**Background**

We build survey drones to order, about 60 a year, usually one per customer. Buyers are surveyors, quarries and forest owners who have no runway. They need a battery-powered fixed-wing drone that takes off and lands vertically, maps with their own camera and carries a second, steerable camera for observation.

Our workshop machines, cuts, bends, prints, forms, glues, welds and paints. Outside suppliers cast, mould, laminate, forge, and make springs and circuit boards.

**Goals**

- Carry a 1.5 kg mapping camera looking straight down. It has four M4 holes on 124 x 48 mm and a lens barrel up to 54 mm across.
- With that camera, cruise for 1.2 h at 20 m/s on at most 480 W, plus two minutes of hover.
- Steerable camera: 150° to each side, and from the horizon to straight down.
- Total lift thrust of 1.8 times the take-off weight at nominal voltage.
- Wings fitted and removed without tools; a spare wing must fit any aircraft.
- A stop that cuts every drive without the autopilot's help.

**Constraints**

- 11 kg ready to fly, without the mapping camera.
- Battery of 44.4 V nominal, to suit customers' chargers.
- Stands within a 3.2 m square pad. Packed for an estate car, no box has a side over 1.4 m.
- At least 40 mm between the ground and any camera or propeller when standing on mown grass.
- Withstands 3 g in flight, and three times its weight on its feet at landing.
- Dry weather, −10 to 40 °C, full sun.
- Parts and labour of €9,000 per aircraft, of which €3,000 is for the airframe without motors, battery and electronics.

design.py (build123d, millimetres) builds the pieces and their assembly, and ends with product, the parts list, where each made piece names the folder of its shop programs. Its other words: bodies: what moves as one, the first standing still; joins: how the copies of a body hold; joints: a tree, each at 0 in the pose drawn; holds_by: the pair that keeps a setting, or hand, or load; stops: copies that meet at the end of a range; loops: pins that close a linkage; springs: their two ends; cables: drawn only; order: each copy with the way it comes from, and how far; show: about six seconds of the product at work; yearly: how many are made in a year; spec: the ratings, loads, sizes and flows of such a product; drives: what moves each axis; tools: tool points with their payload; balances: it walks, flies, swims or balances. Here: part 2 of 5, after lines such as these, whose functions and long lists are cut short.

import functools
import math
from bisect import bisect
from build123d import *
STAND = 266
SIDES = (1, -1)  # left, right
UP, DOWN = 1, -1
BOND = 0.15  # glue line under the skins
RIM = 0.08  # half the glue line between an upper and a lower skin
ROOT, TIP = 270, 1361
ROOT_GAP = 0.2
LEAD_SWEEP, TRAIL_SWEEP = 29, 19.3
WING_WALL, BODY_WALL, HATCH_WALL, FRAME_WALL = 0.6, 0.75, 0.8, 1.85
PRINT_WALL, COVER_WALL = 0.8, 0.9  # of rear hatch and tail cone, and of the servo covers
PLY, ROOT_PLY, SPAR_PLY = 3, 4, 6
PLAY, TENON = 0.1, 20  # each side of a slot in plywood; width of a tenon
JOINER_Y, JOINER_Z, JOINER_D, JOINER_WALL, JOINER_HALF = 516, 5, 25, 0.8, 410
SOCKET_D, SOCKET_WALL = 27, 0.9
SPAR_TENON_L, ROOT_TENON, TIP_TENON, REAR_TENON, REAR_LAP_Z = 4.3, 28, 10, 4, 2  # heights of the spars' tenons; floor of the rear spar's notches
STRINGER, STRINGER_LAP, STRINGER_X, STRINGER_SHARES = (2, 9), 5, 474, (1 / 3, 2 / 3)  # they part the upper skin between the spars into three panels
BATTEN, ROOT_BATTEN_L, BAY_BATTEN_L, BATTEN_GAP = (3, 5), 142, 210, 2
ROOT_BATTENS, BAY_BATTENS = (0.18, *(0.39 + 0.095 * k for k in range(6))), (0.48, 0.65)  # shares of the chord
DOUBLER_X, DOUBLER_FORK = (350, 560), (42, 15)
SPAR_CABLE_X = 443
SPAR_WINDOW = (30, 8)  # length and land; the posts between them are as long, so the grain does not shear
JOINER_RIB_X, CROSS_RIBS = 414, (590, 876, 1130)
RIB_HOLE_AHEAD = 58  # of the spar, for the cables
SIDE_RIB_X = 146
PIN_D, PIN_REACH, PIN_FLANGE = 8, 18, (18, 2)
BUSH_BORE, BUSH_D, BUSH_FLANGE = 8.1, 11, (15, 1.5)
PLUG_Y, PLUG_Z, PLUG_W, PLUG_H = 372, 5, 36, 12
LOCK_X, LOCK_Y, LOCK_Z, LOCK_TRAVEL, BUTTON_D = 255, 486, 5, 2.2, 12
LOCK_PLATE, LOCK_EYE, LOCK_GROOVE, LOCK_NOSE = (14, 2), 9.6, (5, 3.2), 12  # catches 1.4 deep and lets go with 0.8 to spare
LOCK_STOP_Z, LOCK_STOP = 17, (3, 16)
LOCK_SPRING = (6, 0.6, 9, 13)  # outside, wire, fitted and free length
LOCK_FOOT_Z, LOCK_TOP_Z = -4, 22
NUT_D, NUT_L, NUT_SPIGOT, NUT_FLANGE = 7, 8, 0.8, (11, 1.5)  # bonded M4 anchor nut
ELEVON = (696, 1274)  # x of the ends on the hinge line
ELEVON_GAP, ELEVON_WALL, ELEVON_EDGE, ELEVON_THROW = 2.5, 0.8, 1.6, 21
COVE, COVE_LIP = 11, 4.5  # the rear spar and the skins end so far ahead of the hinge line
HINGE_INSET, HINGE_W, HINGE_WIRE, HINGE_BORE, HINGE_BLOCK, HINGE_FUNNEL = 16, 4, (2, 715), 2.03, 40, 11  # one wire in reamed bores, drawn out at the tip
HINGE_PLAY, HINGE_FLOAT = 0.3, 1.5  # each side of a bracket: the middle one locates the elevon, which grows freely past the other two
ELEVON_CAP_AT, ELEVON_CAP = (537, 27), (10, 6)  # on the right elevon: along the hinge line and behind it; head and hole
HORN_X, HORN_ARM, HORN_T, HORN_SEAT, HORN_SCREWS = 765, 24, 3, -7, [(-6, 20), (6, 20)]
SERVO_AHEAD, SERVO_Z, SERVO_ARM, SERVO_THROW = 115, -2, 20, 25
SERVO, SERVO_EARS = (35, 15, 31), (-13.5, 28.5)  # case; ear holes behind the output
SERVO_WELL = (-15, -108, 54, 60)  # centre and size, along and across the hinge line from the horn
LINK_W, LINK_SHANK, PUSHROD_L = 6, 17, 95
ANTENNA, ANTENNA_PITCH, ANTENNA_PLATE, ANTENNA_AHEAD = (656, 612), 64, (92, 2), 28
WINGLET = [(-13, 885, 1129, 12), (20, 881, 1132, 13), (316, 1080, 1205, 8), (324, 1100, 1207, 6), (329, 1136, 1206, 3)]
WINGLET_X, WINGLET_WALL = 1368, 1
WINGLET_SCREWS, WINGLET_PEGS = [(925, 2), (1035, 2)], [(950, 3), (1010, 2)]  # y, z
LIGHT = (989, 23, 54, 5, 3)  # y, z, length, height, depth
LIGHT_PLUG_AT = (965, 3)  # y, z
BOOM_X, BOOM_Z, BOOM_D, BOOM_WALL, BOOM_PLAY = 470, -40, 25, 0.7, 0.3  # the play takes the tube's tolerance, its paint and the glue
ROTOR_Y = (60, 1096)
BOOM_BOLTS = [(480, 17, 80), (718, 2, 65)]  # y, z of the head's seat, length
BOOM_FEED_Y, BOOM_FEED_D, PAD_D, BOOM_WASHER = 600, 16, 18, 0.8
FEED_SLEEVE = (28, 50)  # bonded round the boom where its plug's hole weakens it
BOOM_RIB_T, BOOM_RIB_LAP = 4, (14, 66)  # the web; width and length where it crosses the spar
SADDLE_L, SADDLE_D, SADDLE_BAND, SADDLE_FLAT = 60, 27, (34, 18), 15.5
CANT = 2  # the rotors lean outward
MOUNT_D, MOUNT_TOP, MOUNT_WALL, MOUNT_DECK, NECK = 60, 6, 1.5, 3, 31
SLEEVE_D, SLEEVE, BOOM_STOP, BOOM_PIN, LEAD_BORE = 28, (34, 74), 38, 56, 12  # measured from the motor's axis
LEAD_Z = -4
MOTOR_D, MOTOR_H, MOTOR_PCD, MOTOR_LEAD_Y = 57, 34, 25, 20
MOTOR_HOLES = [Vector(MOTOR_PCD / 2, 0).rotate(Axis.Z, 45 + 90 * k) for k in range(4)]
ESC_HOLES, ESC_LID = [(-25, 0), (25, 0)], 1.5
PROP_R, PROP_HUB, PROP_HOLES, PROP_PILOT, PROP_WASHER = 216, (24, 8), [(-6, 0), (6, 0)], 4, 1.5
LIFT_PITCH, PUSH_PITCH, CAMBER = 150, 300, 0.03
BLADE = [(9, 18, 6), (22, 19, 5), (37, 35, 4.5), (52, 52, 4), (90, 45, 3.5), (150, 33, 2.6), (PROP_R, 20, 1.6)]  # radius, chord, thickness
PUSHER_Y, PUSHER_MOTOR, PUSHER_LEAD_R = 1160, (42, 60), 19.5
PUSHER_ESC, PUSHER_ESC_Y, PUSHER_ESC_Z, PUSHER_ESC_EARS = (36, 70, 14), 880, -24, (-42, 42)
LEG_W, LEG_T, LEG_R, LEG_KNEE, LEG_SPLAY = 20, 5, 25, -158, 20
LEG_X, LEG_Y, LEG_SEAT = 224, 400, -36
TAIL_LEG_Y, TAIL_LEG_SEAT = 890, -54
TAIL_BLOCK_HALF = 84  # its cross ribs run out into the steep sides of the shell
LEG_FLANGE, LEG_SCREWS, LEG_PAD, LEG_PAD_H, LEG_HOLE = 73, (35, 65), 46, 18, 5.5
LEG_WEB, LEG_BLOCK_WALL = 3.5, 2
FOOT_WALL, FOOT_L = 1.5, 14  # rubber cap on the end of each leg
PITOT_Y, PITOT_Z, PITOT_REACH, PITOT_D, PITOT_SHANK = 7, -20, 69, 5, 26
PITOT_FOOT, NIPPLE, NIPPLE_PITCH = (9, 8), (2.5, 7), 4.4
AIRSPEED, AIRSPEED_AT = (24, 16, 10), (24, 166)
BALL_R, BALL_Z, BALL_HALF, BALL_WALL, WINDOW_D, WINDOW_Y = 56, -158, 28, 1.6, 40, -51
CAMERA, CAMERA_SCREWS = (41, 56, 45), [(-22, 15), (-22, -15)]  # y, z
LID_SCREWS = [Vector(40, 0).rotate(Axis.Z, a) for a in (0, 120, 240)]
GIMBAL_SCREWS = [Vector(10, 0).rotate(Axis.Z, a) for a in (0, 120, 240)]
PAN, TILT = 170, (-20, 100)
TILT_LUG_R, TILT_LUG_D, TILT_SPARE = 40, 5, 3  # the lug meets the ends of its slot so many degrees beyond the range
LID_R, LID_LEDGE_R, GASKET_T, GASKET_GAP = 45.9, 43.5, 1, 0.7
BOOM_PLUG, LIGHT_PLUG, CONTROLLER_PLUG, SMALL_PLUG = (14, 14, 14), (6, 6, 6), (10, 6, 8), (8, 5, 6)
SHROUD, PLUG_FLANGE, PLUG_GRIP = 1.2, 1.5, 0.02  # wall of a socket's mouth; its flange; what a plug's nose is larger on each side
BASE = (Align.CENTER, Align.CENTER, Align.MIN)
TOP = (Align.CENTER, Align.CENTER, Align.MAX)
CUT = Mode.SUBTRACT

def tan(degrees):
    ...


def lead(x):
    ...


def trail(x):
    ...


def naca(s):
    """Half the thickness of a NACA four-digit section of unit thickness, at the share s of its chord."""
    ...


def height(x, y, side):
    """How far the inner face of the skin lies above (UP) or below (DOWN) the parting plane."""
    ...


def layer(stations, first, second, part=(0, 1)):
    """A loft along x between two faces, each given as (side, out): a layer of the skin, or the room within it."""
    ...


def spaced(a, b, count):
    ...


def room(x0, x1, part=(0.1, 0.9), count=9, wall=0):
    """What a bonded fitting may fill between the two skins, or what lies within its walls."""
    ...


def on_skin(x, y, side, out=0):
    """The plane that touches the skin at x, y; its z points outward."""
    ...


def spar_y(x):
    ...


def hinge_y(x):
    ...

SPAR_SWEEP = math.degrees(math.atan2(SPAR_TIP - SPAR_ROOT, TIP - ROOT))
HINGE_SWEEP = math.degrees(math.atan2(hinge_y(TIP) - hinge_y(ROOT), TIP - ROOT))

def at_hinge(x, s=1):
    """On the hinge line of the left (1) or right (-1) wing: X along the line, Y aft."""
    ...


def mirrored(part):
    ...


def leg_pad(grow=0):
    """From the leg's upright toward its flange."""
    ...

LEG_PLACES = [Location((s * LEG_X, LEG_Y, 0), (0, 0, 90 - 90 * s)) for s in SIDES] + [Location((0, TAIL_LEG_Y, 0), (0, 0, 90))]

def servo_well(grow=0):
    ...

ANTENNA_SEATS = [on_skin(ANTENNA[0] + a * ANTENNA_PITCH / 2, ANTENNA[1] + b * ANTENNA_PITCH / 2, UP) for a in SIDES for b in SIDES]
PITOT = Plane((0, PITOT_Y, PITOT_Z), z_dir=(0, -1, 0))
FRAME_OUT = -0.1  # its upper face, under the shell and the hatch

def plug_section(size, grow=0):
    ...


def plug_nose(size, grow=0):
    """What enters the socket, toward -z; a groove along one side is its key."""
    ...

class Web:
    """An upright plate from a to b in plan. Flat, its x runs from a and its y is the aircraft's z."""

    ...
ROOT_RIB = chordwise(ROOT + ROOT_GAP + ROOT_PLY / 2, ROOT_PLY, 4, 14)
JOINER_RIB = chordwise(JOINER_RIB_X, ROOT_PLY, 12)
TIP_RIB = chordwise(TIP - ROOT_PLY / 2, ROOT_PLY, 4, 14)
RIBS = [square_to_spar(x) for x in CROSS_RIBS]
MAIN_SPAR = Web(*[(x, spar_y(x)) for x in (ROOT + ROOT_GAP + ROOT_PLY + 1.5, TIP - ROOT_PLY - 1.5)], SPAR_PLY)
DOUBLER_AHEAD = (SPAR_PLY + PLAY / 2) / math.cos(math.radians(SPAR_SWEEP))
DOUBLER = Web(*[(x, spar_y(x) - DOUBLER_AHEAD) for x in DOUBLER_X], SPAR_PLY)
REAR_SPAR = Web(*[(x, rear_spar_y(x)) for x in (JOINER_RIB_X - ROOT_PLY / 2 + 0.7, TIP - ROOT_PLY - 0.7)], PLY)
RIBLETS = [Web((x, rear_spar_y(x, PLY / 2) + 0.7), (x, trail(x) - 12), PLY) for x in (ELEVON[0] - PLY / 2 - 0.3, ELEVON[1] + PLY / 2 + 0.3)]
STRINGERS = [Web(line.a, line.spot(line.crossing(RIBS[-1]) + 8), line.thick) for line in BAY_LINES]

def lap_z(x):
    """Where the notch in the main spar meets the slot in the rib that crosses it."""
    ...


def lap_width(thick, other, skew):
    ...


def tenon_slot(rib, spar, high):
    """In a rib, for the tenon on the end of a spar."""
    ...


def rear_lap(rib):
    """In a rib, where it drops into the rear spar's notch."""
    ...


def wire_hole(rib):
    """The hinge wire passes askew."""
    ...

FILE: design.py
def make_joiner_rib():
    """It and the root rib hand the spar's bending to the joiner's socket, as a couple."""
    web = JOINER_RIB
    with BuildPart() as rib:
        with BuildSketch():
            add(web.outline())
            add([web.window(web.along(y=y), length, 8) for y, length in ((432, 50), (590, 60), (664, 50))], mode=CUT)
            add(rear_lap(web), mode=CUT)
            with Locations((web.along(y=JOINER_Y), JOINER_Z)):
                Circle(SOCKET_D / 2 + PLAY, mode=CUT)
            with Locations((web.along(y=spar_y(JOINER_RIB_X) - DOUBLER_AHEAD / 2), lap_z(JOINER_RIB_X) + PLAY)):
                Rectangle(lap_width(web.thick, SPAR_PLY, SPAR_SWEEP) + DOUBLER_AHEAD, 50, align=(Align.CENTER, Align.MAX), mode=CUT)
        extrude(amount=web.thick / 2, both=True)
    return rib.part


def rib_windows(k):
    """Middle and length of the window ahead of the spar, and of those before and between the stringers."""
    spar, first, second = (RIBS[k].crossing(web) for web in (MAIN_SPAR, *STRINGERS))
    return [(spar - RIB_HOLE_AHEAD, 52 - 6 * k), *(((a + b) / 2, round(b - a) - 18) for a, b in ((spar, first), (first, second)))]


def stringer_lap_z(stringer, rib):
    return round(stringer.edge(stringer.crossing(rib), UP) - STRINGER_LAP, 1)


def cross_rib(k):
    web, u = RIBS[k], RIBS[k].along(x=CROSS_RIBS[k])
    with BuildPart() as rib:
        with BuildSketch():
            add(web.outline())
            add([rear_lap(web), *(web.window(*window, 5) for window in rib_windows(k))], mode=CUT)
            with Locations((u, lap_z(CROSS_RIBS[k]) + PLAY)):
                Rectangle(SPAR_PLY + 2 * PLAY, 50, align=(Align.CENTER, Align.MAX), mode=CUT)
            for stringer in STRINGERS:
                with Locations((web.crossing(stringer), stringer_lap_z(stringer, web))):
                    Rectangle(web.lap(stringer), 20, align=(Align.CENTER, Align.MIN), mode=CUT)
        extrude(amount=web.thick / 2, both=True)
    return rib.part


def stringer(web):
    """Bonded under the upper skin, to keep it from buckling"""
    with BuildPart() as strip:
        with BuildSketch():
            with BuildLine():
                upper, lower = (Spline(*[(u, web.edge(u, UP) - down) for u in spaced(0, web.length, 9)]) for down in (0, STRINGER[1]))
                Line(upper @ 0, lower @ 0)
                Line(upper @ 1, lower @ 1)
            make_face()
            for rib in RIBS:
                with Locations((web.crossing(rib), stringer_lap_z(web, rib) + PLAY)):
                    Rectangle(web.lap(rib), 20, align=(Align.CENTER, Align.MAX), mode=CUT)
        extrude(amount=web.thick / 2, both=True)
    return strip.part


def make_front_stringer():
    return stringer(STRINGERS[0])


def make_rear_stringer():
    return stringer(STRINGERS[1])


def batten(length):
    """Bonded to a skin by its face on z = 0, to keep it from buckling"""
    with BuildPart() as strip:
        Box(length, *BATTEN, align=TOP)
    return strip.part


def make_root_batten():
    return batten(ROOT_BATTEN_L)


def make_bay_batten():
    return batten(BAY_BATTEN_L)


def batten_line(share):
    """At one share of the chord, where the skins are straight."""
    return Web(*[(x, lead(x) + share * (trail(x) - lead(x))) for x in (ROOT, TIP)], BATTEN[0])


def batten_seat(line, u, side):
    """On the skin at u along the line; its x runs along the batten."""
    here, beyond = (on_skin(p.X, p.Y, side, -BOND) for p in (line.spot(u), line.spot(line.length)))
    return Plane(here.origin, x_dir=beyond.origin - here.origin, z_dir=here.z_dir)


# Battens lie on both skins between root rib and joiner rib, and on the lower skin from the inner rib to the servo's frame
ROOT_BATTEN_SEATS = [batten_seat(line, (line.crossing(ROOT_RIB) + line.crossing(JOINER_RIB)) / 2, side) for side in (DOWN, UP) for line in map(batten_line, ROOT_BATTENS)]
BAY_BATTEN_SEATS = [batten_seat(line, line.crossing(RIBS[0]) + (PLY + BAY_BATTEN_L) / 2 + BATTEN_GAP, DOWN) for line in map(batten_line, BAY_BATTENS)]


def make_inner_rib():
    return cross_rib(0)


def make_middle_rib():
    return cross_rib(1)


def make_outer_rib():
    return cross_rib(2)


def make_tip_rib():
    web = TIP_RIB
    with BuildPart() as rib:
        with BuildSketch():
            add(web.outline())
            with Locations([(web.along(y=y), z) for y, z in (*WINGLET_SCREWS, *WINGLET_PEGS)]):
                Circle(NUT_D / 2 + PLAY, mode=CUT)
            with Locations((web.along(y=LIGHT_PLUG_AT[0]), LIGHT_PLUG_AT[1])):
                add(plug_section(LIGHT_PLUG, PLAY), mode=CUT)
            add([tenon_slot(web, MAIN_SPAR, TIP_TENON), tenon_slot(web, REAR_SPAR, REAR_TENON), wire_hole(web)], mode=CUT)
        extrude(amount=web.thick / 2, both=True)
    return rib.part


def spar_outline(web):
    """With the notches for the ribs that cross it, and the slot for the cables."""
    laps = [(JOINER_RIB_X, ROOT_PLY, SPAR_SWEEP), (BOOM_X, BOOM_RIB_LAP[0], SPAR_SWEEP), *((x, PLY, 0) for x in CROSS_RIBS)]
    with BuildSketch(mode=Mode.PRIVATE) as outline:
        add(web.outline())
        for x, thick, skew in laps:
            with Locations((web.along(x=x), lap_z(x))):
                Rectangle(lap_width(SPAR_PLY, thick, skew), 30, align=(Align.CENTER, Align.MIN), mode=CUT)
        with Locations(((Vector(SPAR_CABLE_X, spar_y(SPAR_CABLE_X)) - web.a).dot(web.way), JOINER_Z)):
            SlotOverall(26, 13, mode=CUT)
    return outline.sketch


def make_spar_doubler():
    """Bonded to the spar where joiner and boom load it; its forked ends hand the load over gently"""
    web = DOUBLER
    with BuildPart() as doubler:
        with BuildSketch():
            add(spar_outline(web))
            with Locations([(u, web.middle(u)) for u in (0, web.length)]):
                Ellipse(*DOUBLER_FORK, mode=CUT)
        extrude(amount=web.thick / 2, both=True)
    return doubler.part


def make_main_spar():
    web = MAIN_SPAR
    with BuildPart() as spar:
        with BuildSketch():
            add(spar_outline(web))
            for u, high in ((0, ROOT_TENON), (web.length, TIP_TENON)):
                with Locations((u, web.middle(u))):
                    Rectangle(2 * SPAR_TENON_L, high)
            u0, u1 = (web.along(x=ANTENNA[0] + e * (ANTENNA_PLATE[0] / 2 + 4)) for e in (-1, 1))
            Polygon(*[(u, web.edge(u, UP, ANTENNA_PLATE[1] + 0.2)) for u in (u0, u1)], (u1 + 30, 30), (u0 - 30, 30), align=None, mode=CUT)
            add([web.window(web.along(x=x), *SPAR_WINDOW) for x in (760, 820, 922, 976, 1030, 1084, 1172, 1224, 1276, 1326)], mode=CUT)
        extrude(amount=web.thick / 2, both=True)
    return spar.part


ELEVON_L = (ELEVON[1] - ELEVON[0]) / math.cos(math.radians(HINGE_SWEEP))
HINGES = (HINGE_INSET, ELEVON_L / 2, ELEVON_L - HINGE_INSET)  # along the hinge line
HINGE_TENON = (4, 3)


def make_rear_spar():
    web = REAR_SPAR
    start = (Vector(ELEVON[0], hinge_y(ELEVON[0])) - web.a).dot(web.way) - PLY / 2 * tan(HINGE_SWEEP)
    with BuildPart() as spar:
        with BuildSketch():
            add(web.outline())
            with Locations([(start + u, 0) for u in HINGES]):
                Rectangle(HINGE_TENON[0] + PLY * tan(HINGE_SWEEP) + 3 * PLAY, HINGE_TENON[1] + 2 * PLAY, mode=CUT)
            for rib in (JOINER_RIB, *RIBS):
                with Locations((web.crossing(rib), REAR_LAP_Z)):
                    Rectangle(web.lap(rib), 20, align=(Align.CENTER, Align.MIN), mode=CUT)
            with Locations((web.length, web.middle(web.length))):
                Rectangle(2 * SPAR_TENON_L, REAR_TENON)
        extrude(amount=web.thick / 2, both=True)
    return spar.part


def make_inner_riblet():
    """Closes the trailing edge beside the elevon, and stops the hinge wire."""
    with BuildPart() as rib:
        extrude(RIBLETS[0].outline(), PLY / 2, both=True)
    return rib.part


def make_outer_riblet():
    with BuildPart() as rib:
        with BuildSketch():
            add(RIBLETS[1].outline())
            add(wire_hole(RIBLETS[1]), mode=CUT)
        extrude(amount=PLY / 2, both=True)
    return rib.part


# ---------------------------------------------------------------- wing joint and lock
def tube(d, wall, start, end):
    with BuildPart() as piece:
        with BuildSketch(Plane.XY.offset(start)):
            Circle(d / 2)
            Circle(d / 2 - wall, mode=CUT)
        extrude(amount=end - start)
    return piece.part


def turned(profile):
    """Revolved about z from points (radius, z)."""
    with BuildPart() as piece:
        with BuildSketch(Plane.XZ):
            Polygon(*profile, align=None)
        revolve(axis=Axis.Z)
    return piece.part


def make_joiner():
    return tube(JOINER_D, JOINER_WALL, -JOINER_HALF, JOINER_HALF)


SOCKET_L = JOINER_RIB_X + ROOT_PLY / 2 - ROOT - ROOT_GAP
SOCKET_MOUTH = [(SOCKET_D / 2 - SOCKET_WALL + 0.6, 0), (SOCKET_D / 2 - SOCKET_WALL, 1)]


def make_joiner_socket():
    return turned([*SOCKET_MOUTH, (SOCKET_MOUTH[1][0], SOCKET_L), (SOCKET_D / 2, SOCKET_L), (SOCKET_D / 2, 0)])


# The pins are measured from the inner face of the wing's root rib toward the body
ROOT_PIN_L = ROOT_PLY + PIN_REACH
ROOT_PIN = [(0, ROOT_PIN_L), (PIN_D / 2 - 1.5, ROOT_PIN_L), (PIN_D / 2, ROOT_PIN_L - 4), (PIN_D / 2, 0), (PIN_FLANGE[0] / 2, 0), (PIN_FLANGE[0] / 2, -PIN_FLANGE[1]), (0, -PIN_FLANGE[1])]
PIN_FACE_X = ROOT + ROOT_GAP + ROOT_PLY
GROOVE_AT = PIN_FACE_X - LOCK_X
LOCK_PIN = [(0, GROOVE_AT + LOCK_NOSE), (1.5, GROOVE_AT + LOCK_NOSE), (PIN_D / 2, GROOVE_AT + 4), *ROOT_PIN[3:]]


def make_root_pin():
    return turned(ROOT_PIN)


BUSH_OUTSIDE = [(BUSH_D / 2 - 0.3, ROOT_PLY), (BUSH_D / 2, ROOT_PLY - 0.3), (BUSH_D / 2, 0), (BUSH_FLANGE[0] / 2, 0), (BUSH_FLANGE[0] / 2, -BUSH_FLANGE[1])]
BUSH_INSIDE = [(BUSH_BORE / 2 + 0.5, ROOT_PLY), (BUSH_BORE / 2, ROOT_PLY - 0.5), (BUSH_BORE / 2, -BUSH_FLANGE[1])]


def make_root_bush():
    """Takes a root pin in the body's rib; its flange lies on z = 0"""
    return turned([*BUSH_OUTSIDE, *BUSH_INSIDE[::-1]])


def make_lock_pin():
    """Its cone pushes the lock plate aside, which then rises into the groove"""
    with BuildPart() as pin:
        add(turned(LOCK_PIN))
        add(tube(PIN_D + 2, 1 + (PIN_D - LOCK_GROOVE[0]) / 2, GROOVE_AT - LOCK_GROOVE[1] / 2, GROOVE_AT + LOCK_GROOVE[1] / 2), mode=CUT)
    return pin.part


LOCK_HALF = ROOT - ROOT_PLY - LOCK_X - PLAY
SPRING_SEAT_Z = LOCK_FOOT_Z - LOCK_SPRING[2]


def make_lock_housing():
    with BuildPart() as housing:
        with BuildSketch(Plane.XY.offset(SPRING_SEAT_Z - 2)):
            with Locations((LOCK_HALF, 0)):
                Rectangle(LOCK_HALF + 6, 20, align=(Align.MAX, Align.CENTER))
        extrude(amount=LOCK_TOP_Z - SPRING_SEAT_Z + 2)
        with Locations((0, 0, LOCK_FOOT_Z - LOCK_TRAVEL - 5)):
            Box(LOCK_PLATE[1] + 0.4, LOCK_PLATE[0] + 0.5, 50, align=BASE, mode=CUT)
        with Locations((0, 0, SPRING_SEAT_Z)):
            Cylinder(LOCK_SPRING[0] / 2 + 0.4, 50, align=BASE, mode=CUT)
        with Locations(Plane.YZ):
            with Locations((0, LOCK_Z)):
                Cylinder(PIN_D / 2 + 0.25, 40, mode=CUT)
            with Locations((0, LOCK_STOP_Z)):
                Cylinder(LOCK_STOP[0] / 2 + 0.05, 40, mode=CUT)
    return housing.part


def make_lock_plate():
    """Flat, its y is the aircraft's z"""
    with BuildPart() as plate:
        with BuildSketch():
            with Locations((0, LOCK_FOOT_Z)):
                Rectangle(LOCK_PLATE[0], LOCK_TOP_Z + 2.5 - LOCK_FOOT_Z, align=(Align.CENTER, Align.MIN))
                Rectangle(4, 8)  # enters the spring
            with Locations((0, LOCK_TOP_Z + 2.5)):
                Rectangle(7, 8)  # carries the button
            with Locations((0, LOCK_Z + LOCK_TRAVEL)):
                Circle(LOCK_EYE / 2, mode=CUT)
            with Locations((0, LOCK_STOP_Z + LOCK_TRAVEL / 2)):
                SlotOverall(LOCK_STOP[0] + LOCK_TRAVEL + PLAY, LOCK_STOP[0] + 2 * PLAY, rotation=90, mode=CUT)
        extrude(amount=LOCK_PLATE[1] / 2, both=True)
    return plate.part


def make_lock_button():
    with BuildPart() as button:
        Cylinder(BUTTON_D / 2, 7, align=BASE)
        fillet(button.edges().sort_by(Axis.Z)[-1], 1.5)
        Box(LOCK_PLATE[1] + 0.2, 7.2, 4.2, align=BASE, mode=CUT)
    return button.part


def make_lock_spring():
    return tube(LOCK_SPRING[0], LOCK_SPRING[1], 0, LOCK_SPRING[2])


def root_connector(nose):
    """Its flange lies on z = 0 and its body passes through the rib"""
    with BuildPart() as half:
        with BuildSketch():
            RectangleRounded(PLUG_W + 10, PLUG_H + 5, 3)
        extrude(amount=-2)
        with BuildSketch(Plane.XY.offset(-8)):
            RectangleRounded(PLUG_W, PLUG_H, 2)
        extrude(amount=8 + ROOT_PLY)
        with BuildSketch(Plane.XY.offset(ROOT_PLY)):
            RectangleRounded(PLUG_W - (4.4 if nose else 4), PLUG_H - (4.4 if nose else 4), 1.5)
        extrude(amount=7 if nose else -7.5, mode=Mode.ADD if nose else CUT)
    return half.part


def make_root_plug():
    return root_connector(True)


def make_root_socket():
    return root_connector(False)


NUT = [(2, NUT_SPIGOT), (NUT_D / 2, NUT_SPIGOT), (NUT_D / 2, 0), (NUT_FLANGE[0] / 2, 0), (NUT_FLANGE[0] / 2, NUT_SPIGOT - NUT_L), (2, NUT_SPIGOT - NUT_L)]


def make_anchor_nut():
    return turned(NUT)


# ---------------------------------------------------------------- legs
def leg_line(seat):
    """The middle of the strip, as (x, z): flange, upright, knee, foot."""
    foot = LEG_T / 2 + FOOT_WALL - STAND
    return [(-LEG_FLANGE, seat - LEG_T / 2), (0, seat - LEG_T / 2), (0, LEG_KNEE), ((LEG_KNEE - foot) * tan(LEG_SPLAY), foot)]


def leg(seat):
    with BuildPart() as strut:
        with BuildLine(Plane.XZ):
            FilletPolyline(*leg_line(seat), radius=LEG_R + LEG_T / 2)
        with BuildSketch(Plane.YZ.offset(-LEG_FLANGE)):
            with Locations((0, seat - LEG_T / 2)):
                Rectangle(LEG_W, LEG_T)
        sweep()
        with Locations([(-x, 0, seat) for x in LEG_SCREWS]):
            Cylinder(LEG_HOLE / 2, 3 * LEG_T, mode=CUT)
    return strut.part


def make_main_leg():
    return leg(LEG_SEAT)


def make_tail_leg():
    return leg(TAIL_LEG_SEAT)


def make_foot_cap():
    """The leg ends on z = 0."""
    r = LEG_T / 2 + FOOT_WALL
    with BuildPart() as cap:
        with BuildSketch(Plane.XZ):
            Circle(r)
            Rectangle(2 * r, FOOT_L, align=(Align.CENTER, Align.MIN))
        extrude(amount=LEG_W / 2 + FOOT_WALL, both=True)
        Box(LEG_T + PLAY, LEG_W + PLAY, FOOT_L, align=BASE, mode=CUT)
    return cap.part


def leg_seat(place, seat):
    """The pad that comes through the belly, and the holes for its inserts."""
    with BuildPart(mode=Mode.PRIVATE) as pad:
        extrude(Pos(0, 0, seat) * place * leg_pad(), LEG_PAD_H)
    with BuildPart(mode=Mode.PRIVATE) as holes:
        with Locations([place * Pos(-x, 0, seat) for x in LEG_SCREWS]):
            Cylinder(3, 12, align=BASE)
    return pad.part, holes.part


@functools.cache
def make_left_leg_block():
    """An I-beam from the side rib to the root rib, bonded to both skins"""
    x0, x1 = SIDE_RIB_X + PLY / 2 + PLAY, ROOT - ROOT_PLY - PLAY
    pad, holes = leg_seat(LEG_PLACES[0], LEG_SEAT)
    with BuildPart() as block:
        with Locations(((x0 + x1) / 2, LEG_Y)):
            Box(x1 - x0, LEG_W, 120)
        add(room(x0 - 3, x1 + 3, wall=LEG_BLOCK_WALL), mode=CUT)
        with Locations(((x0 + x1) / 2, LEG_Y)):
            Box(x1 - x0, LEG_WEB, 120)
        with Locations([(x, LEG_Y) for x in (x0 + LEG_BLOCK_WALL / 2, x1 - LEG_BLOCK_WALL / 2)]):
            Box(LEG_BLOCK_WALL, LEG_W / 2, 120, align=(Align.CENTER, Align.MIN, Align.CENTER))
        with Locations(Plane.XZ.offset(-LEG_Y)):
            with Locations((LEG_X - 50, 8), (LEG_X - 12, 6), (LEG_X + 18, 6)):
                Cylinder(10, 10, mode=CUT)
        extrude(Pos(0, 0, LEG_SEAT + LEG_PAD_H + 2) * LEG_PLACES[0] * leg_pad(3), -30)
        with Locations([(LEG_X - x, LEG_Y) for x in LEG_SCREWS]):
            Box(LEG_BLOCK_WALL, LEG_W, 120)
        add(room(x0 - 3, x1 + 3), mode=Mode.INTERSECT)
        add(pad)
        add(holes, mode=CUT)
    return block.part


def make_right_leg_block():
    return mirrored(make_left_leg_block())


def make_tail_block():
    """Carries the tail leg below and the pusher's controller above"""
    pad, holes = leg_seat(LEG_PLACES[2], TAIL_LEG_SEAT)
    ears = [(0, PUSHER_ESC_Y + y, PUSHER_ESC_Z) for y in PUSHER_ESC_EARS]
    length = PUSHER_ESC_EARS[1] - PUSHER_ESC_EARS[0]
    with BuildPart() as block:
        with Locations((0, PUSHER_ESC_Y, PUSHER_ESC_Z)):
            Box(5, length + 26, 40, align=TOP)
            Box(26, length, 2, align=TOP)
        with Locations(ears):
            Cylinder(4.5, 40, align=TOP)
            Box(2 * TAIL_BLOCK_HALF, 5, 40, align=TOP)
        extrude(Pos(0, 0, TAIL_LEG_SEAT + LEG_PAD_H) * LEG_PLACES[2] * leg_pad(3), -20)
        add(room(-TAIL_BLOCK_HALF, TAIL_BLOCK_HALF, count=29), mode=Mode.INTERSECT)
        add(pad)
        add(holes, mode=CUT)
        with Locations(ears):
            Cylinder(2, 8, align=TOP, mode=CUT)
    return block.part


# ---------------------------------------------------------------- airspeed probe
PITOT_CONE = [(PITOT_D / 2 + 0.05, 12), (PITOT_D / 2 + 0.8, 12), (PIN_D / 2, 2), (PIN_D / 2, -PITOT_SHANK), (PITOT_D / 2 + 0.05, -PITOT_SHANK)]
PITOT_BACK = -PITOT_SHANK - PITOT_FOOT[1]


def make_pitot_cone():
    """Holds the probe in the nose."""
    return turned(PITOT_CONE)

def make_pitot_tube():
    """Total pressure enters at the tip and static pressure at four side holes; each has its nipple."""
    r, foot = PITOT_D / 2, PITOT_FOOT[0] / 2
    with BuildPart() as probe:
        add(turned([(0, PITOT_BACK), (foot, PITOT_BACK), (foot, -PITOT_SHANK), (r, -PITOT_SHANK), (r, PITOT_REACH - 3), (r - 1, PITOT_REACH), (1, PITOT_REACH), (1, PITOT_REACH - 10), (0, PITOT_REACH - 10)]))
        with PolarLocations(r - 1, 4):
            with Locations(Plane.YZ * Pos(0, PITOT_REACH - 5 * PITOT_D)):
                Cylinder(0.5, 2, align=BASE, mode=CUT)
        with Locations([(e * NIPPLE_PITCH / 2, 0, PITOT_BACK) for e in SIDES]):
            Cylinder(NIPPLE[0] / 2, NIPPLE[1], align=TOP)
    return probe.part


def make_airspeed_sensor():
    with BuildPart() as sensor:
        add(case(AIRSPEED, 1))
        with Locations([Plane.YZ.offset(AIRSPEED[0] / 2) * Pos(e * NIPPLE_PITCH / 2, AIRSPEED[2] / 2) for e in SIDES]):
            Cylinder(NIPPLE[0] / 2, NIPPLE[1], align=BASE)
    return sensor.part


def make_nose_block():
    with BuildPart() as block:
        with Locations((0, PITOT_Y + PITOT_SHANK / 2 + 1, PITOT_Z - 4)):
            Box(18, PITOT_SHANK - 2, 24)
        add(room(-12, 12, (0.02, 0.16)), mode=Mode.INTERSECT)
        with Locations(PITOT):
            Cylinder(PIN_D / 2 + PLAY, 80, mode=CUT)
    return block.part


# ---------------------------------------------------------------- elevons and their servos
def elevon_sizes(u):
    """Radius of the nose, and chord behind the hinge line, at u from the inner end."""
    x = ELEVON[0] + u * math.cos(math.radians(HINGE_SWEEP))
    nose = RIM + height(x, hinge_y(x), UP) + WING_WALL
    chord = (trail(x) - hinge_y(x)) * math.cos(math.radians(TRAIL_SWEEP)) / math.cos(math.radians(HINGE_SWEEP - TRAIL_SWEEP)) + WING_WALL
    return nose, chord


def on_right_elevon(u, v):
    """The plane of its upper face."""
    nose, chord = elevon_sizes(u)
    fall = (nose - ELEVON_EDGE / 2) / chord
    return Plane((-u, v, nose - fall * v), z_dir=(0, fall, 1)).location


def elevon_section(u, wall=0):
    """Square to the hinge line: a round nose and a wedge."""
    nose, chord = elevon_sizes(u)
    edge = 0.4 if wall else ELEVON_EDGE / 2
    chord *= (nose - wall - edge) / (nose - ELEVON_EDGE / 2)
    with BuildSketch(Plane.YZ.offset(u), mode=Mode.PRIVATE) as section:
        with BuildLine():
            ThreePointArc((0, nose - wall), (wall - nose, 0), (0, wall - nose))
            Polyline((0, wall - nose), (chord, -edge), (chord, edge), (0, nose - wall))
        make_face()
    return section.sketch


def elevon_plan(inset):
    """Both ends run with the airflow; under the skins' lips the inner one is square, to pass the corner of the cove."""
    slant = tan(HINGE_SWEEP)
    with BuildSketch(mode=Mode.PRIVATE) as plan:
        corners = [(u + v * slant, v) for u, v in ((ELEVON_L - inset, -20), (ELEVON_L - inset, 80), (inset, 80), (inset, -COVE_LIP))]
        Polygon(*corners, (corners[-1][0], -20), align=None)
    return plan.sketch


HORN_U = (HORN_X - ELEVON[0]) / math.cos(math.radians(HINGE_SWEEP))
HORN_SCREW_Z = 3.6
ELEVON_SPLIT = HINGES[1] + HINGE_W / 2 + HINGE_PLAY


@functools.cache
def elevon():
    with BuildPart(mode=Mode.PRIVATE) as hollow:
        loft([elevon_section(u, ELEVON_WALL) for u in (-10, ELEVON_L + 30)], ruled=True)
        extrude(elevon_plan(ELEVON_GAP + 1.5), 20, both=True, mode=Mode.INTERSECT)
        with Locations([(u, 0) for u in HINGES]):
            Box(HINGE_BLOCK, 16, 30, mode=CUT)
        with Locations((HORN_U, HORN_SCREWS[0][1])):
            Box(20, 10, 30, mode=CUT)
    with BuildPart() as flap:
        loft([elevon_section(u) for u in (-10, ELEVON_L + 30)], ruled=True)
        extrude(elevon_plan(ELEVON_GAP), 20, both=True, mode=Mode.INTERSECT)
        with Locations((HORN_U, HORN_SCREWS[0][1], HORN_SEAT)):
            Box(20, 10, 4, align=BASE)
        add(hollow.part, mode=CUT)
        for u, play in zip(HINGES, (HINGE_FLOAT, HINGE_PLAY, HINGE_FLOAT)):
            with Locations((u, -5)):
                Box(HINGE_W + 2 * play, 19, 30, mode=CUT)
        with Locations(Plane.YZ):
            Cylinder(HINGE_BORE / 2, ELEVON_L, align=BASE, mode=CUT)
            with Locations([Pos(0, 0, u + e * HINGE_BLOCK / 2) * Rot(90 - 90 * e, 0, 0) for e, inner in ((1, HINGES[:2]), (-1, HINGES[1:])) for u in inner]):
                Cone(HINGE_BORE / 2, 4.5, HINGE_FUNNEL, align=TOP, mode=CUT)  # leads the wire in
            with Locations((13, 0, 0), (13, 0, ELEVON_L)):
                Cylinder(2, 24, mode=CUT)  # the powder leaves here
        with Locations([(HORN_U + u, v, HORN_SCREW_Z) for u, v in HORN_SCREWS]):
            Cylinder(2.4, 10, align=BASE, mode=CUT)
            Cylinder(1.25, 30, mode=CUT)
    return flap.part


@functools.cache
def make_left_inner_elevon():
    """The elevon is printed in two lengths"""
    with BuildPart() as flap:
        add(elevon())
        split(bisect_by=Plane.YZ.offset(ELEVON_SPLIT - 0.1), keep=Keep.BOTTOM)
    return flap.part


@functools.cache
def make_left_outer_elevon():
    with BuildPart(mode=Mode.PRIVATE) as spigot:
        loft([elevon_section(ELEVON_SPLIT + u, wall) for u, wall in ((-10, ELEVON_WALL + 0.3), (1, ELEVON_WALL + 0.1))], ruled=True)
        loft([elevon_section(ELEVON_SPLIT + u, wall) for u, wall in ((0.1, ELEVON_WALL - 0.2), (6, ELEVON_WALL - 0.2))], ruled=True)
        with Locations((ELEVON_SPLIT, 21)):
            Box(30, 22, 30, mode=Mode.INTERSECT)
        with Locations(Plane.YZ * Pos(16, 0, ELEVON_SPLIT)):
            Cylinder(2, 30, mode=CUT)
    with BuildPart() as flap:
        add(elevon())
        split(bisect_by=Plane.YZ.offset(ELEVON_SPLIT), keep=Keep.TOP)
        add(spigot.part)
    return flap.part


def make_right_inner_elevon():
    return mirrored(make_left_inner_elevon())


def make_right_outer_elevon():
    with BuildPart() as flap:
        add(mirrored(make_left_outer_elevon()))
        with Locations(on_right_elevon(*ELEVON_CAP_AT)):
            Cylinder(ELEVON_CAP[1] / 2, 4, mode=CUT)
    return flap.part


def make_elevon_cap():
    head, shank = ELEVON_CAP[0] / 2, ELEVON_CAP[1] / 2 - PLAY
    return turned([(0, -2), (shank, -2), (shank, 0.05), (head, 0.05), (head - 1, 0.8), (0, 1)])


def make_hinge_bracket():
    """Turned over, it fits the other wing"""
    wide, high = HINGE_TENON
    with BuildPart() as bracket:
        with BuildSketch(Plane.YZ):
            Circle(3.5)
            with Locations((PLAY - COVE, 0)):
                Rectangle(COVE, 5, align=(Align.MIN, Align.CENTER))
            Circle(HINGE_BORE / 2, mode=CUT)
        extrude(amount=HINGE_W / 2, both=True)
        chamfer([edge for edge in bracket.edges().filter_by(GeomType.CIRCLE) if edge.radius < HINGE_BORE], 0.3)
        with Locations((0, PLAY - COVE)):
            Box(16, 2.4, 7, align=(Align.CENTER, Align.MIN, Align.CENTER))
        with BuildSketch():
            Polygon(*[(u + v * tan(HINGE_SWEEP), v - COVE) for u, v in ((-wide / 2, 1), (-wide / 2, -PLY), (wide / 2, -PLY), (wide / 2, 1))], align=None)
        extrude(amount=high / 2, both=True)
    return bracket.part


def make_hinge_wire():
    """The winglet keeps it in"""
    return dowel(*HINGE_WIRE)


def make_elevon_horn():
    v = HORN_SCREWS[0][1]
    with BuildPart() as horn:
        with BuildSketch(Plane.YZ):
            Polygon((v - 5, HORN_SEAT - 1), (-2.8, 2.8 - HORN_ARM), (2.4, -3.2 - HORN_ARM), (v + 5, HORN_SEAT - 7), (v + 5, HORN_SEAT - 1), align=None)
            with Locations((0, -HORN_ARM)):
                Circle(4.2)
                Circle(1.3, mode=CUT)
        extrude(amount=HORN_T / 2, both=True)
        with Locations((0, v, HORN_SEAT)):
            Box(20, 10, 7.5, align=TOP)
        with Locations([(*spot, HORN_SEAT) for spot in HORN_SCREWS]):
            Cylinder(0.9, 20, mode=CUT)
    return horn.part


SERVO_FACE = -5  # the case ends so far inboard of the arm
SERVO_MID = SERVO_FACE - SERVO[2] / 2
SERVO_SOCKET = Plane(((sum(SERVO_EARS) - SERVO[0]) / 2, 0, SERVO_MID - 8), x_dir=(0, 0, 1), z_dir=(-1, 0, 0)).location


def make_servo_case():
    """The output turns about z; x points aft."""
    with BuildPart() as case:
        with BuildSketch(Plane.XY.offset(SERVO_FACE)):
            with Locations((sum(SERVO_EARS) / 2, 0)):
                RectangleRounded(*SERVO[:2], 2)
        extrude(amount=-SERVO[2])
        with BuildSketch(Plane.XZ):
            with Locations((sum(SERVO_EARS) / 2, SERVO_MID)):
                SlotCenterToCenter(SERVO_EARS[1] - SERVO_EARS[0], 7)
            with Locations([(x, SERVO_MID) for x in SERVO_EARS]):
                Circle(1.25, mode=CUT)
        extrude(amount=1, both=True)
        with Locations((0, 0, SERVO_FACE)):
            Cylinder(3.03, 8, align=TOP, mode=CUT)
        add(SERVO_SOCKET * plug_nose(SMALL_PLUG), mode=CUT)
    return case.part


def make_servo_arm():
    with BuildPart() as arm:
        with BuildSketch():
            with Locations((SERVO_ARM / 2, 0)):
                SlotCenterToCenter(SERVO_ARM, 7)
            Circle(4.5)
            with Locations((SERVO_ARM, 0)):
                Circle(1.3, mode=CUT)
        extrude(amount=HORN_T / 2, both=True)
        Cylinder(3, 7.9 - SERVO_FACE, align=TOP)
    return arm.part


def make_link_ball():
    with BuildPart() as ball:
        Sphere(2.75)
        Cylinder(2, LINK_W)
        Cylinder(1.27, LINK_W, mode=CUT)
    return ball.part


def make_link_socket():
    with BuildPart() as socket:
        Cylinder(4.25, 3.4)
        with Locations(Plane.YZ.offset(3.6)):
            Cylinder(2.3, LINK_SHANK - 3.6, align=BASE)
        with Locations(Plane.YZ.offset(7)):
            Cylinder(1.25, 11, align=BASE, mode=CUT)
        Sphere(2.8, mode=CUT)
    return socket.part


SERVO_SPOTS = [(at_hinge(HORN_X) * Pos(SERVO_WELL[0] + a * (SERVO_WELL[2] / 2 - 4.5), SERVO_WELL[1] + b * (SERVO_WELL[3] / 2 - 4.5))).position for a in SIDES for b in SIDES]
COVER_SEATS = [on_skin(p.X, p.Y, DOWN) for p in SERVO_SPOTS]
SERVO_SPAN = (HORN_X - 45, HORN_X + 95)


@functools.cache
def make_left_servo_frame():
    with BuildPart(mode=Mode.PRIVATE) as rebate:
        add(layer(SERVO_SPAN, (DOWN, WING_WALL), (DOWN, WING_WALL - COVER_WALL + FRAME_OUT), (0.3, 0.75)))
        extrude(servo_well(0.3), -30, mode=Mode.INTERSECT)
    with BuildPart() as frame:
        add(layer(SERVO_SPAN, (DOWN, FRAME_OUT), (DOWN, -2), (0.3, 0.75)))
        with BuildSketch():
            add(servo_well(8))
            add(servo_well(-3), mode=CUT)
            with Locations(SERVO_SPOTS):
                Circle(3.8)
        extrude(amount=-30, mode=Mode.INTERSECT)
        add(rebate.part, mode=CUT)
        with Locations(*[seat.offset(-0.5) for seat in COVER_SEATS]):
            Cylinder(3, 7, align=TOP)
        with Locations(*COVER_SEATS):
            Cylinder(0.9, 20, mode=CUT)
    return frame.part


@functools.cache
def make_left_servo_cover():
    """Flush with the lower skin; it carries the servo"""
    well = at_hinge(HORN_X) * Pos(0, -SERVO_AHEAD, SERVO_Z)
    with BuildPart(mode=Mode.PRIVATE) as bed:
        with Locations(well):
            with Locations((SERVO_MID, sum(SERVO_EARS) / 2, -SERVO[1] / 2 - 0.1)):
                Box(SERVO[2] - 4, SERVO[0] - 2, 10, align=TOP)
            with Locations([(SERVO_MID, v, -1) for v in SERVO_EARS]):
                Cylinder(2.8, 20, align=TOP)
        add(layer(SERVO_SPAN, (UP, 0), (DOWN, WING_WALL / 2), (0.3, 0.75)), mode=Mode.INTERSECT)
    with BuildPart() as cover:
        add(layer(SERVO_SPAN, (DOWN, WING_WALL), (DOWN, WING_WALL - COVER_WALL), (0.3, 0.75)))
        extrude(servo_well(), -30, mode=Mode.INTERSECT)
        add(bed.part)
        with Locations(well):
            Box(HORN_T + 2, 23, 40, mode=CUT)
            with Locations([(SERVO_MID, v) for v in SERVO_EARS]):
                Cylinder(0.9, 15, mode=CUT)
        with Locations(*COVER_SEATS):
            Cylinder(1.25, 6, mode=CUT)
    return cover.part


def make_right_servo_frame():
    return mirrored(make_left_servo_frame())


def make_right_servo_cover():
    return mirrored(make_left_servo_cover())


# ---------------------------------------------------------------- antenna plate and winglet
ANTENNA_PAD = on_skin(ANTENNA[0], ANTENNA[1] - ANTENNA_AHEAD, UP, -ANTENNA_PLATE[1] - 0.8)


@functools.cache
def make_left_antenna_ring():
    """Screwed under the upper skin; it carries the satellite antenna, and both stay in the closed wing."""
    size, thick = ANTENNA_PLATE
    with BuildPart() as ring:
        add(layer((ANTENNA[0] - size, ANTENNA[0] + size), (UP, -0.03), (UP, -thick), (0.15, 0.6)))
        with BuildSketch():
            with Locations(ANTENNA):
                RectangleRounded(size, size, 26)
                Circle(31, mode=CUT)
                Rectangle(30, size)
                Circle(20)
                SlotOverall(24, 9, mode=CUT)
        extrude(amount=40, mode=Mode.INTERSECT)
        with Locations(ANTENNA_PAD):
            Cylinder(10, 1.6, align=BASE)
        with Locations(*[seat.offset(-0.5) for seat in ANTENNA_SEATS]):
            Cylinder(3, 7, align=TOP)
        with Locations(*ANTENNA_SEATS):
            Cylinder(0.9, 20, mode=CUT)
    return ring.part


def make_right_antenna_ring():
    return mirrored(make_left_antenna_ring())


def make_antenna():
    with BuildPart() as antenna:
        Cylinder(15, 8, align=TOP)
        chamfer(antenna.edges().sort_by(Axis.Z)[0], 1.5)
    return antenna.part


def winglet_section(z, front, back, thick, wall=0):
    shares = [(1 - math.cos(a)) / 2 for a in (spaced(0.32, 2.4, 12) if wall else spaced(0, math.pi, 15))]
    half = lambda s: thick * naca(s) + 0.6 * s**4 - wall
    sides = [Edge.make_spline([Vector(WINGLET_X + e * half(s), front + s * (back - front), z) for s in shares], parameters=list(range(len(shares)))) for e in SIDES]
    return Wire([*sides, *(Edge.make_line(sides[0] @ end, sides[1] @ end) for end in ((0, 1) if wall else (1,)))])


WINGLET_FACE = TIP + 0.1


@functools.cache
def make_left_winglet():
    face = Plane.YZ.offset(WINGLET_FACE)
    rooms = [(WINGLET[0][0] + 1.5, *WINGLET[0][1:]), WINGLET[1], (WINGLET[2][0] - 1, *WINGLET[2][1:])]
    with BuildPart(mode=Mode.PRIVATE) as hollow:
        add(Solid.make_loft([winglet_section(*row, WINGLET_WALL) for row in rooms], ruled=True))
        with Locations(face):
            with Locations(WINGLET_SCREWS):
                Cylinder(5.5, 40, mode=CUT)
            with Locations([(y + 0.45 * z, z) for z in (70, 130, 190, 250) for y in (975, 1020)]):
                Cylinder(1.5, 40, mode=CUT)  # posts between the two walls
    with BuildPart() as winglet:
        add(Solid.make_loft([winglet_section(*row) for row in WINGLET], ruled=True))
        add(layer((WINGLET_FACE, WINGLET_X - 0.3), (UP, WING_WALL), (DOWN, WING_WALL)))
        with Locations(face):
            with Locations(LIGHT[:2]):
                Box(LIGHT[2] + 2, LIGHT[3] + 2, 3, align=BASE)
            with Locations(WINGLET_PEGS):
                Cylinder(NUT_D / 2 - PLAY, 6, align=TOP)
        add(hollow.part, mode=CUT)
        with Locations(face):
            with Locations(WINGLET_SCREWS):
                Cylinder(2.25, 30, mode=CUT)
                with Locations((0, 0, WINGLET_X - WINGLET_FACE)):
                    Cylinder(4.2, 10, align=BASE, mode=CUT)
            with Locations(*WINGLET_PEGS, LIGHT[:2]):
                Cylinder(2, 13, mode=CUT)  # for the powder, and the light's lead
            with Locations(LIGHT_PLUG_AT):
                Cylinder(LIGHT_PLUG[0] / 2 + 1.5, LIGHT_PLUG[2], align=BASE)
                Cylinder(LIGHT_PLUG[0] / 2 + PLAY, 2 * LIGHT_PLUG[2], mode=CUT)
            with Locations((hinge_y(TIP + 2), 0)):
                Cylinder(3, 2 * 4, mode=CUT)  # for the end of the hinge wire
    return winglet.part


def make_right_winglet():
    return mirrored(make_left_winglet())


def make_tip_light():
    with BuildPart() as light:
        with BuildSketch():
            SlotOverall(*LIGHT[2:4])
        extrude(amount=LIGHT[4])
    return light.part


# ---------------------------------------------------------------- booms and rotors
PAD_Z = BOOM_Z + SADDLE_FLAT
FEED_Z = BOOM_Z + FEED_SLEEVE[0] / 2 + 0.3  # the boom's plug and socket meet here


@functools.cache
def make_left_boom_rib():
    """The hard point: its pads come through the lower skin and seat the saddles."""
    (front, _, _), (back, _, _) = BOOM_BOLTS
    bolts = [(BOOM_X, y) for y, _, _ in BOOM_BOLTS]
    with BuildPart() as rib:
        with Locations((BOOM_X, (front - 70 + back) / 2)):
            Box(BOOM_RIB_T, back - front + 70, 80)
        with Locations((BOOM_X, front)):
            Box(*BOOM_RIB_LAP, 80, align=(Align.CENTER, Align.MIN, Align.CENTER))
        with Locations(bolts):
            Cylinder(PAD_D / 2 + 1, 80)
        with Locations((BOOM_X, BOOM_FEED_Y, -11)):
            Cylinder(PAD_D / 2 + 2, 20, align=TOP)
        with BuildSketch(Plane.YZ.offset(BOOM_X)):
            with Locations((BOOM_FEED_Y - 12, 3.5)):
                RectangleRounded(76, 27, 9)
            with Locations((440, 5), (668, 1.5)):
                SlotOverall(44, 15)
        extrude(amount=PAD_D, both=True, mode=CUT)
        add(room(BOOM_X - 20, BOOM_X + 20, (0.08, 0.8)), mode=Mode.INTERSECT)
        with Locations([(*spot, PAD_Z) for spot in bolts]):
            Cylinder(PAD_D / 2, 18, align=BASE)
        with Locations((BOOM_X, BOOM_FEED_Y, FEED_Z + PLUG_FLANGE)):
            Cylinder(PAD_D / 2, 12, align=BASE)
            Cylinder(BOOM_PLUG[0] / 2 + PLAY, 36, mode=CUT)
        for y, seat, _ in BOOM_BOLTS:
            with Locations((BOOM_X, y, seat)):
                Cylinder(2.25, 100, mode=CUT)
                Cylinder(5, 30, align=BASE, mode=CUT)
        with Locations(Location((BOOM_X, spar_y(BOOM_X) - DOUBLER_AHEAD / 2, lap_z(BOOM_X) + PLAY), (0, 0, SPAR_SWEEP))):
            Box(40, 2 * SPAR_PLY + 3 * PLAY, 50, align=TOP, mode=CUT)
    return rib.part


def make_right_boom_rib():
    return mirrored(make_left_boom_rib())


BOOM_ENDS = (ROTOR_Y[0] + BOOM_STOP, ROTOR_Y[1] - BOOM_STOP)


def boom_holes(s):
    """As (y, lean from upright about the boom, diameter, through both walls)."""
    pins = [(y, s * CANT, 3.2, True) for y in (ROTOR_Y[0] + BOOM_PIN, ROTOR_Y[1] - BOOM_PIN)]
    return [*pins, *((y, 0, 4.2, True) for y, _, _ in BOOM_BOLTS), (BOOM_FEED_Y, 0, BOOM_FEED_D, False)]


def boom(s):
    with BuildPart() as pole:
        add(tube(BOOM_D, BOOM_WALL, *BOOM_ENDS), rotation=(-90, 0, 0))
        for y, lean, d, both in boom_holes(s):
            with Locations(Location((0, y, 0), (0, lean, 0))):
                Cylinder(d / 2, 2 * BOOM_D, align=Align.CENTER if both else BASE, mode=CUT)
    return pole.part


def make_left_boom():
    return boom(1)


def make_right_boom():
    return boom(-1)


BORE_D = BOOM_D + BOOM_PLAY
SADDLE = [(SADDLE_D / 2 - 0.3, SADDLE_L / 2), (SADDLE_D / 2, SADDLE_L / 2 - 0.3), (SADDLE_D / 2, SADDLE_BAND[1] / 2 + 3), (SADDLE_BAND[0] / 2, SADDLE_BAND[1] / 2)]


def make_saddle():
    bore = [(BORE_D / 2, SADDLE_L / 2 - 0.4), (BORE_D / 2 + 0.4, SADDLE_L / 2)]
    with BuildPart() as saddle:
        add(turned([*bore, *SADDLE, *((r, -z) for r, z in (bore + SADDLE)[::-1])]))
        Box(2 * SADDLE_FLAT, 2 * SADDLE_D, SADDLE_L + 2, mode=Mode.INTERSECT)
        with Locations(Plane.YZ):
            Cylinder(2.1, 2 * SADDLE_D, mode=CUT)
    return saddle.part


FEED_MOUTH = [(BORE_D / 2 + 0.4, FEED_SLEEVE[1] / 2), (BORE_D / 2, FEED_SLEEVE[1] / 2 - 0.4)]


def make_feed_sleeve():
    r, half = FEED_SLEEVE[0] / 2, FEED_SLEEVE[1] / 2
    with BuildPart() as sleeve:
        add(turned([*FEED_MOUTH, (BORE_D / 2, -half), (r, -half), (r, half)]))
        with Locations(Plane.YZ):
            Cylinder(BOOM_FEED_D / 2, 2 * r, align=BASE, mode=CUT)
    return sleeve.part


def make_boom_plug():
    """It stands in the hole through sleeve and boom, and mates as the boom is bolted on"""
    with BuildPart() as plug:
        Cylinder(BOOM_FEED_D / 2 - PLAY, 7, align=BASE)
        add(plug_nose(BOOM_PLUG, -2 * PLAY))
    return plug.part


def mount_outline(reach):
    with BuildSketch(mode=Mode.PRIVATE) as outline:
        Circle(MOUNT_D / 2)
        Rectangle(NECK, reach, align=(Align.CENTER, Align.MIN))
        fillet([v for v in outline.vertices() if 10 < v.Y < MOUNT_D / 2], 7)
    return outline.sketch


def mount_pocket():
    with BuildSketch(mode=Mode.PRIVATE) as pocket:
        Circle(MOUNT_D / 2 - MOUNT_WALL)
        with Locations(ESC_HOLES):
            Circle(4.5, mode=CUT)
        fillet([v for v in pocket.vertices() if abs(v.Y) > 1], 4.5)
    return pocket.sketch


MOUNT_FOOT = -NECK / 2
ESC_THREAD, PIN_SEAT = 8, SLEEVE_D / 2


@functools.cache
def make_motor_mount():
    """A cup for the motor's controller, on a sleeve for the boom; the boom's axis is y."""
    with BuildPart() as mount:
        extrude(Pos(0, 0, MOUNT_FOOT) * mount_outline(SLEEVE[0]), MOUNT_TOP - MOUNT_FOOT)
        with Locations(Plane.XZ.offset(-SLEEVE[0])):
            Cylinder(SLEEVE_D / 2, SLEEVE[1] - SLEEVE[0], align=TOP)
        extrude(Pos(0, 0, MOUNT_FOOT) * mount_pocket(), MOUNT_TOP - MOUNT_DECK - MOUNT_FOOT, mode=CUT)
        with Locations(Plane.XZ.offset(-BOOM_STOP)):
            Cylinder(BORE_D / 2, SLEEVE[1], align=TOP, mode=CUT)
            with Locations((0, LEAD_Z)):
                Cylinder(LEAD_BORE / 2, BOOM_STOP - MOTOR_LEAD_Y, align=BASE, mode=CUT)
        with Locations(Plane.XZ.offset(-SLEEVE[1])):
            Cone(BORE_D / 2 + 0.5, BORE_D / 2, 0.5, align=BASE, mode=CUT)
        with Locations(MOTOR_HOLES):
            Cylinder(1.7, 40, mode=CUT)
        Cylinder(6, 40, mode=CUT)
        with Locations((0, MOTOR_LEAD_Y)):
            Cylinder(LEAD_BORE / 2, 40, mode=CUT)
        with Locations([(*spot, MOUNT_FOOT) for spot in ESC_HOLES]):
            Cylinder(1.5, ESC_THREAD, align=BASE, mode=CUT)
            Cylinder(1.25, ESC_THREAD + 3, align=BASE, mode=CUT)
        with Locations((0, BOOM_PIN)):
            Cylinder(1.6, 2 * SLEEVE_D, mode=CUT)
    return mount.part


CONTROLLER_H = 8
CONTROLLER_SOCKETS = [Plane((e * 5.5, -4, CONTROLLER_H + CONTROLLER_PLUG[1] / 2 + 0.2), x_dir=(1, 0, 0), z_dir=(0, 1, 0)).location for e in SIDES]  # supply, motor


def make_lift_controller():
    """Its cooling plate closes the mount."""
    with BuildPart() as controller:
        Cylinder(MOUNT_D / 2 - 0.5, ESC_LID, align=TOP)
        Cylinder(19.5, CONTROLLER_H, align=BASE)
        with Locations((0, CONTROLLER_SOCKETS[0].position.Y, CONTROLLER_H)):
            Box(22, CONTROLLER_PLUG[2], CONTROLLER_PLUG[1] + 0.4, align=(Align.CENTER, Align.MAX, Align.MIN))
        add([place * plug_nose(CONTROLLER_PLUG) for place in CONTROLLER_SOCKETS], mode=CUT)
        with Locations(ESC_HOLES):
            Cylinder(1.7, 10, mode=CUT)
    return controller.part


STACK = (8, MOTOR_H - 8)  # the windings' ends


def make_lift_base():
    """With the tube that holds the shaft's two ball bearings."""
    with BuildPart() as base:
        add(turned([(3.03, 0), (24, 0), (25, 1), (25, 4), (17, 6.5), (9, 6.5), (9, STACK[1]), (3.03, STACK[1])]))
        with Locations(MOTOR_HOLES):
            Cylinder(1.5, 6, align=BASE, mode=CUT)
    return base.part


def make_lift_windings():
    with BuildPart() as windings:
        with BuildSketch(Plane.XY.offset(STACK[0])):
            Circle(25)
            Circle(9, mode=CUT)
            with PolarLocations(21, 24):
                Rectangle(10, 1.2, mode=CUT)
        extrude(amount=STACK[1] - STACK[0])
    return windings.part


def make_lift_bell():
    r, top, pilot = MOTOR_D / 2, STACK[1], PROP_PILOT / 2
    inside = [(0, 0.5), (3, 0.5), (3, top + 0.1), (10, top + 0.1), (10, top + 2), (25.5, top + 1.5), (25.5, 3)]
    with BuildPart() as bell:
        add(turned([*inside, (r, 3), (r, top + 3), (r - 2, top + 5), (12, top + 6), (12, MOTOR_H), (pilot, MOTOR_H), (pilot, MOTOR_H + 4), (0, MOTOR_H + 4)]))
        with BuildSketch(Plane.XY.offset(top + 1)):
            with PolarLocations(19, 6, start_angle=30):
                SlotOverall(13, 8, rotation=90)
        extrude(amount=8, mode=CUT)
        with Locations([(*spot, MOTOR_H) for spot in PROP_HOLES]):
            Cylinder(1.5, 6, align=TOP, mode=CUT)
    return bell.part


def blade_section(radius, chord, thick, pitch):
    """The leading edge lies toward +y; the twist fades out from the shoulder to the hub."""
    root, shoulder = BLADE[0][0], max(BLADE, key=lambda row: row[1])[0]
    twist = min(1, (radius - root) / (shoulder - root))
    angle = twist * math.degrees(math.atan2(pitch, math.tau * max(radius, shoulder)))
    shares = [(1 - math.cos(a)) / 2 for a in spaced(0, math.pi, 11)]
    point = lambda s, e: Vector(0, chord * (0.5 - s), e * (thick * naca(s) + 0.25 * s) + twist * CAMBER * chord * 4 * s * (1 - s))
    faces = [Edge.make_spline([point(s, e).rotate(Axis.X, angle) + (radius, 0, PROP_HUB[1] / 2) for s in shares], parameters=list(range(len(shares)))) for e in (UP, DOWN)]
    return Wire([*faces, Edge.make_line(faces[0] @ 1, faces[1] @ 1)])


@functools.cache
def propeller(pitch, hand):
    """Two blades along x that pull toward +z; hand 1 turns anticlockwise seen from there."""
    blade = Solid.make_loft([blade_section(*row, pitch) for row in BLADE], ruled=True)
    with BuildPart() as screw:
        Cylinder(PROP_HUB[0] / 2, PROP_HUB[1], align=BASE)
        with PolarLocations(0, 2):
            add(blade if hand > 0 else blade.mirror(Plane.XZ))
        Cylinder(PROP_PILOT / 2 + 0.03, 20, mode=CUT)
        with Locations(PROP_HOLES):
            Cylinder(1.6, 20, mode=CUT)
    return screw.part


def make_propeller_washer():
    with BuildPart() as washer:
        with BuildSketch():
            Circle(PROP_HUB[0] / 2 - 1)
            with Locations((0, 0), *PROP_HOLES):
                Circle(1.7, mode=CUT)
        extrude(amount=PROP_WASHER)
    return washer.part


def make_pusher_base():
    """It stands behind the firewall, and its leads leave forward, away from the bell; z points aft"""
    r, length = PUSHER_MOTOR[0] / 2, PUSHER_MOTOR[1]
    with BuildPart() as base:
        add(turned([(3.03, 0), (r - 3, 0), (r, 4), (r, 10), (r - 4, 10), (r - 4, length - 10), (3.03, length - 10)]))
        with Locations(MOTOR_HOLES):
            Cylinder(1.5, 7, align=BASE, mode=CUT)
    return base.part


def make_pusher_bell():
    """The propeller is bolted to its end, on a pilot"""
    r, length, pilot = PUSHER_MOTOR[0] / 2, PUSHER_MOTOR[1], PROP_PILOT / 2
    inside = [(0, 0.5), (3, 0.5), (3, length - 9.9), (9, length - 9.9), (9, length - 8), (r - 3.5, length - 9), (r - 3.5, 10.5)]
    with BuildPart() as bell:
        add(turned([*inside, (r, 10.5), (r, length - 8), (12, length - 3), (12, length), (pilot, length), (pilot, length + 4), (0, length + 4)]))
        with Locations((0, 0, length - 9.5)):
            with PolarLocations(14.7, 6):
                Cylinder(2.5, 10, align=BASE, mode=CUT)
        with Locations([(*spot, length) for spot in PROP_HOLES]):
            Cylinder(1.5, 6, align=TOP, mode=CUT)
    return bell.part


def make_pusher_controller():
    wide, long, high = PUSHER_ESC
    with BuildPart() as controller:
        Box(wide, long, high, align=BASE)
        chamfer(controller.edges().filter_by(Axis.Y).group_by(Axis.Z)[-1], 2)
        with BuildSketch():
            SlotCenterToCenter(PUSHER_ESC_EARS[1] - PUSHER_ESC_EARS[0], 10, rotation=90)
            with Locations([(0, y) for y in PUSHER_ESC_EARS]):
                Circle(1.7, mode=CUT)
        extrude(amount=2)
        with Locations([Plane.XZ.offset(-long / 2) * Pos(x, 9) for x in (-12, 0, 12)]):
            Cylinder(2.2, 3, align=TOP)  # sockets for the motor's bullet plugs
    return controller.part


# ---------------------------------------------------------------- camera gimbal, about the centre of the ball
BALL_SIDE = 3  # thickness of the ball's side wall and lid
TILT_LUG_AT = -sum(TILT) / 2  # degrees up from aft, so that it swings evenly about there


def make_camera_ball():
    inner = BALL_HALF - BALL_SIDE
    with BuildPart(mode=Mode.PRIVATE) as hollow:
        Sphere(BALL_R - BALL_WALL, rotation=(0, 90, 0))
        with Locations((inner, WINDOW_Y + 4)):
            Box(100, 150, 150, align=(Align.MAX, Align.MIN, Align.CENTER), mode=Mode.INTERSECT)
        with Locations(Plane.YZ.offset(-inner)):
            with Locations(LID_SCREWS):
                Cylinder(3.5, 8, align=BASE, mode=CUT)
            with PolarLocations(50, 3):
                Box(20, 5, 8, align=BASE, mode=CUT)
        add(Plane.YZ.offset(-inner) * tube(2 * BALL_R, BALL_R - LID_LEDGE_R, -2 * BALL_SIDE, GASKET_GAP + 1.2), mode=CUT)
        with Locations(Plane.YZ.offset(CAMERA[0] / 2)):
            with Locations(CAMERA_SCREWS):
                Cylinder(4, 10, align=BASE, mode=CUT)
    with BuildPart() as ball:
        Sphere(BALL_R, rotation=(0, 90, 0))
        with Locations((0, WINDOW_Y)):
            Box(2 * BALL_HALF, 150, 150, align=(Align.CENTER, Align.MIN, Align.CENTER), mode=Mode.INTERSECT)
        add(hollow.part, mode=CUT)
        with Locations(Plane.YZ.offset(-inner)):
            Cylinder(LID_R + 2 * PLAY, 2 * BALL_SIDE, align=TOP, mode=CUT)  # pilots the lid
        add(Plane.YZ.offset(-inner) * tube(2 * LID_R + 4 * PLAY, LID_R - LID_LEDGE_R + 3 * PLAY, 0, GASKET_GAP), mode=CUT)
        with Locations(Plane.YZ.offset(BALL_HALF) * Rot(0, 0, TILT_LUG_AT) * Pos(TILT_LUG_R, 0)):
            Cylinder(TILT_LUG_D / 2, 3, align=BASE)
        with Locations(Plane.XZ.offset(-WINDOW_Y)):
            Cylinder(WINDOW_D / 2 + 0.3, 2 * 2.1, mode=CUT)
            Cylinder(WINDOW_D / 2 - 2.5, 20, mode=CUT)
        with Locations(Plane.YZ.offset(BALL_HALF)):
            Cylinder(4, 10, mode=CUT)
            with Locations(GIMBAL_SCREWS):
                Cylinder(1.4, 10, mode=CUT)
            with Locations(CAMERA_SCREWS):
                Cylinder(1.4, 20, mode=CUT)
                Cylinder(2.6, 2 * 2.5, mode=CUT)
        with Locations(Plane.YZ.offset(-inner)):
            with Locations(LID_SCREWS):
                Cylinder(0.9, 18, mode=CUT)
    return ball.part
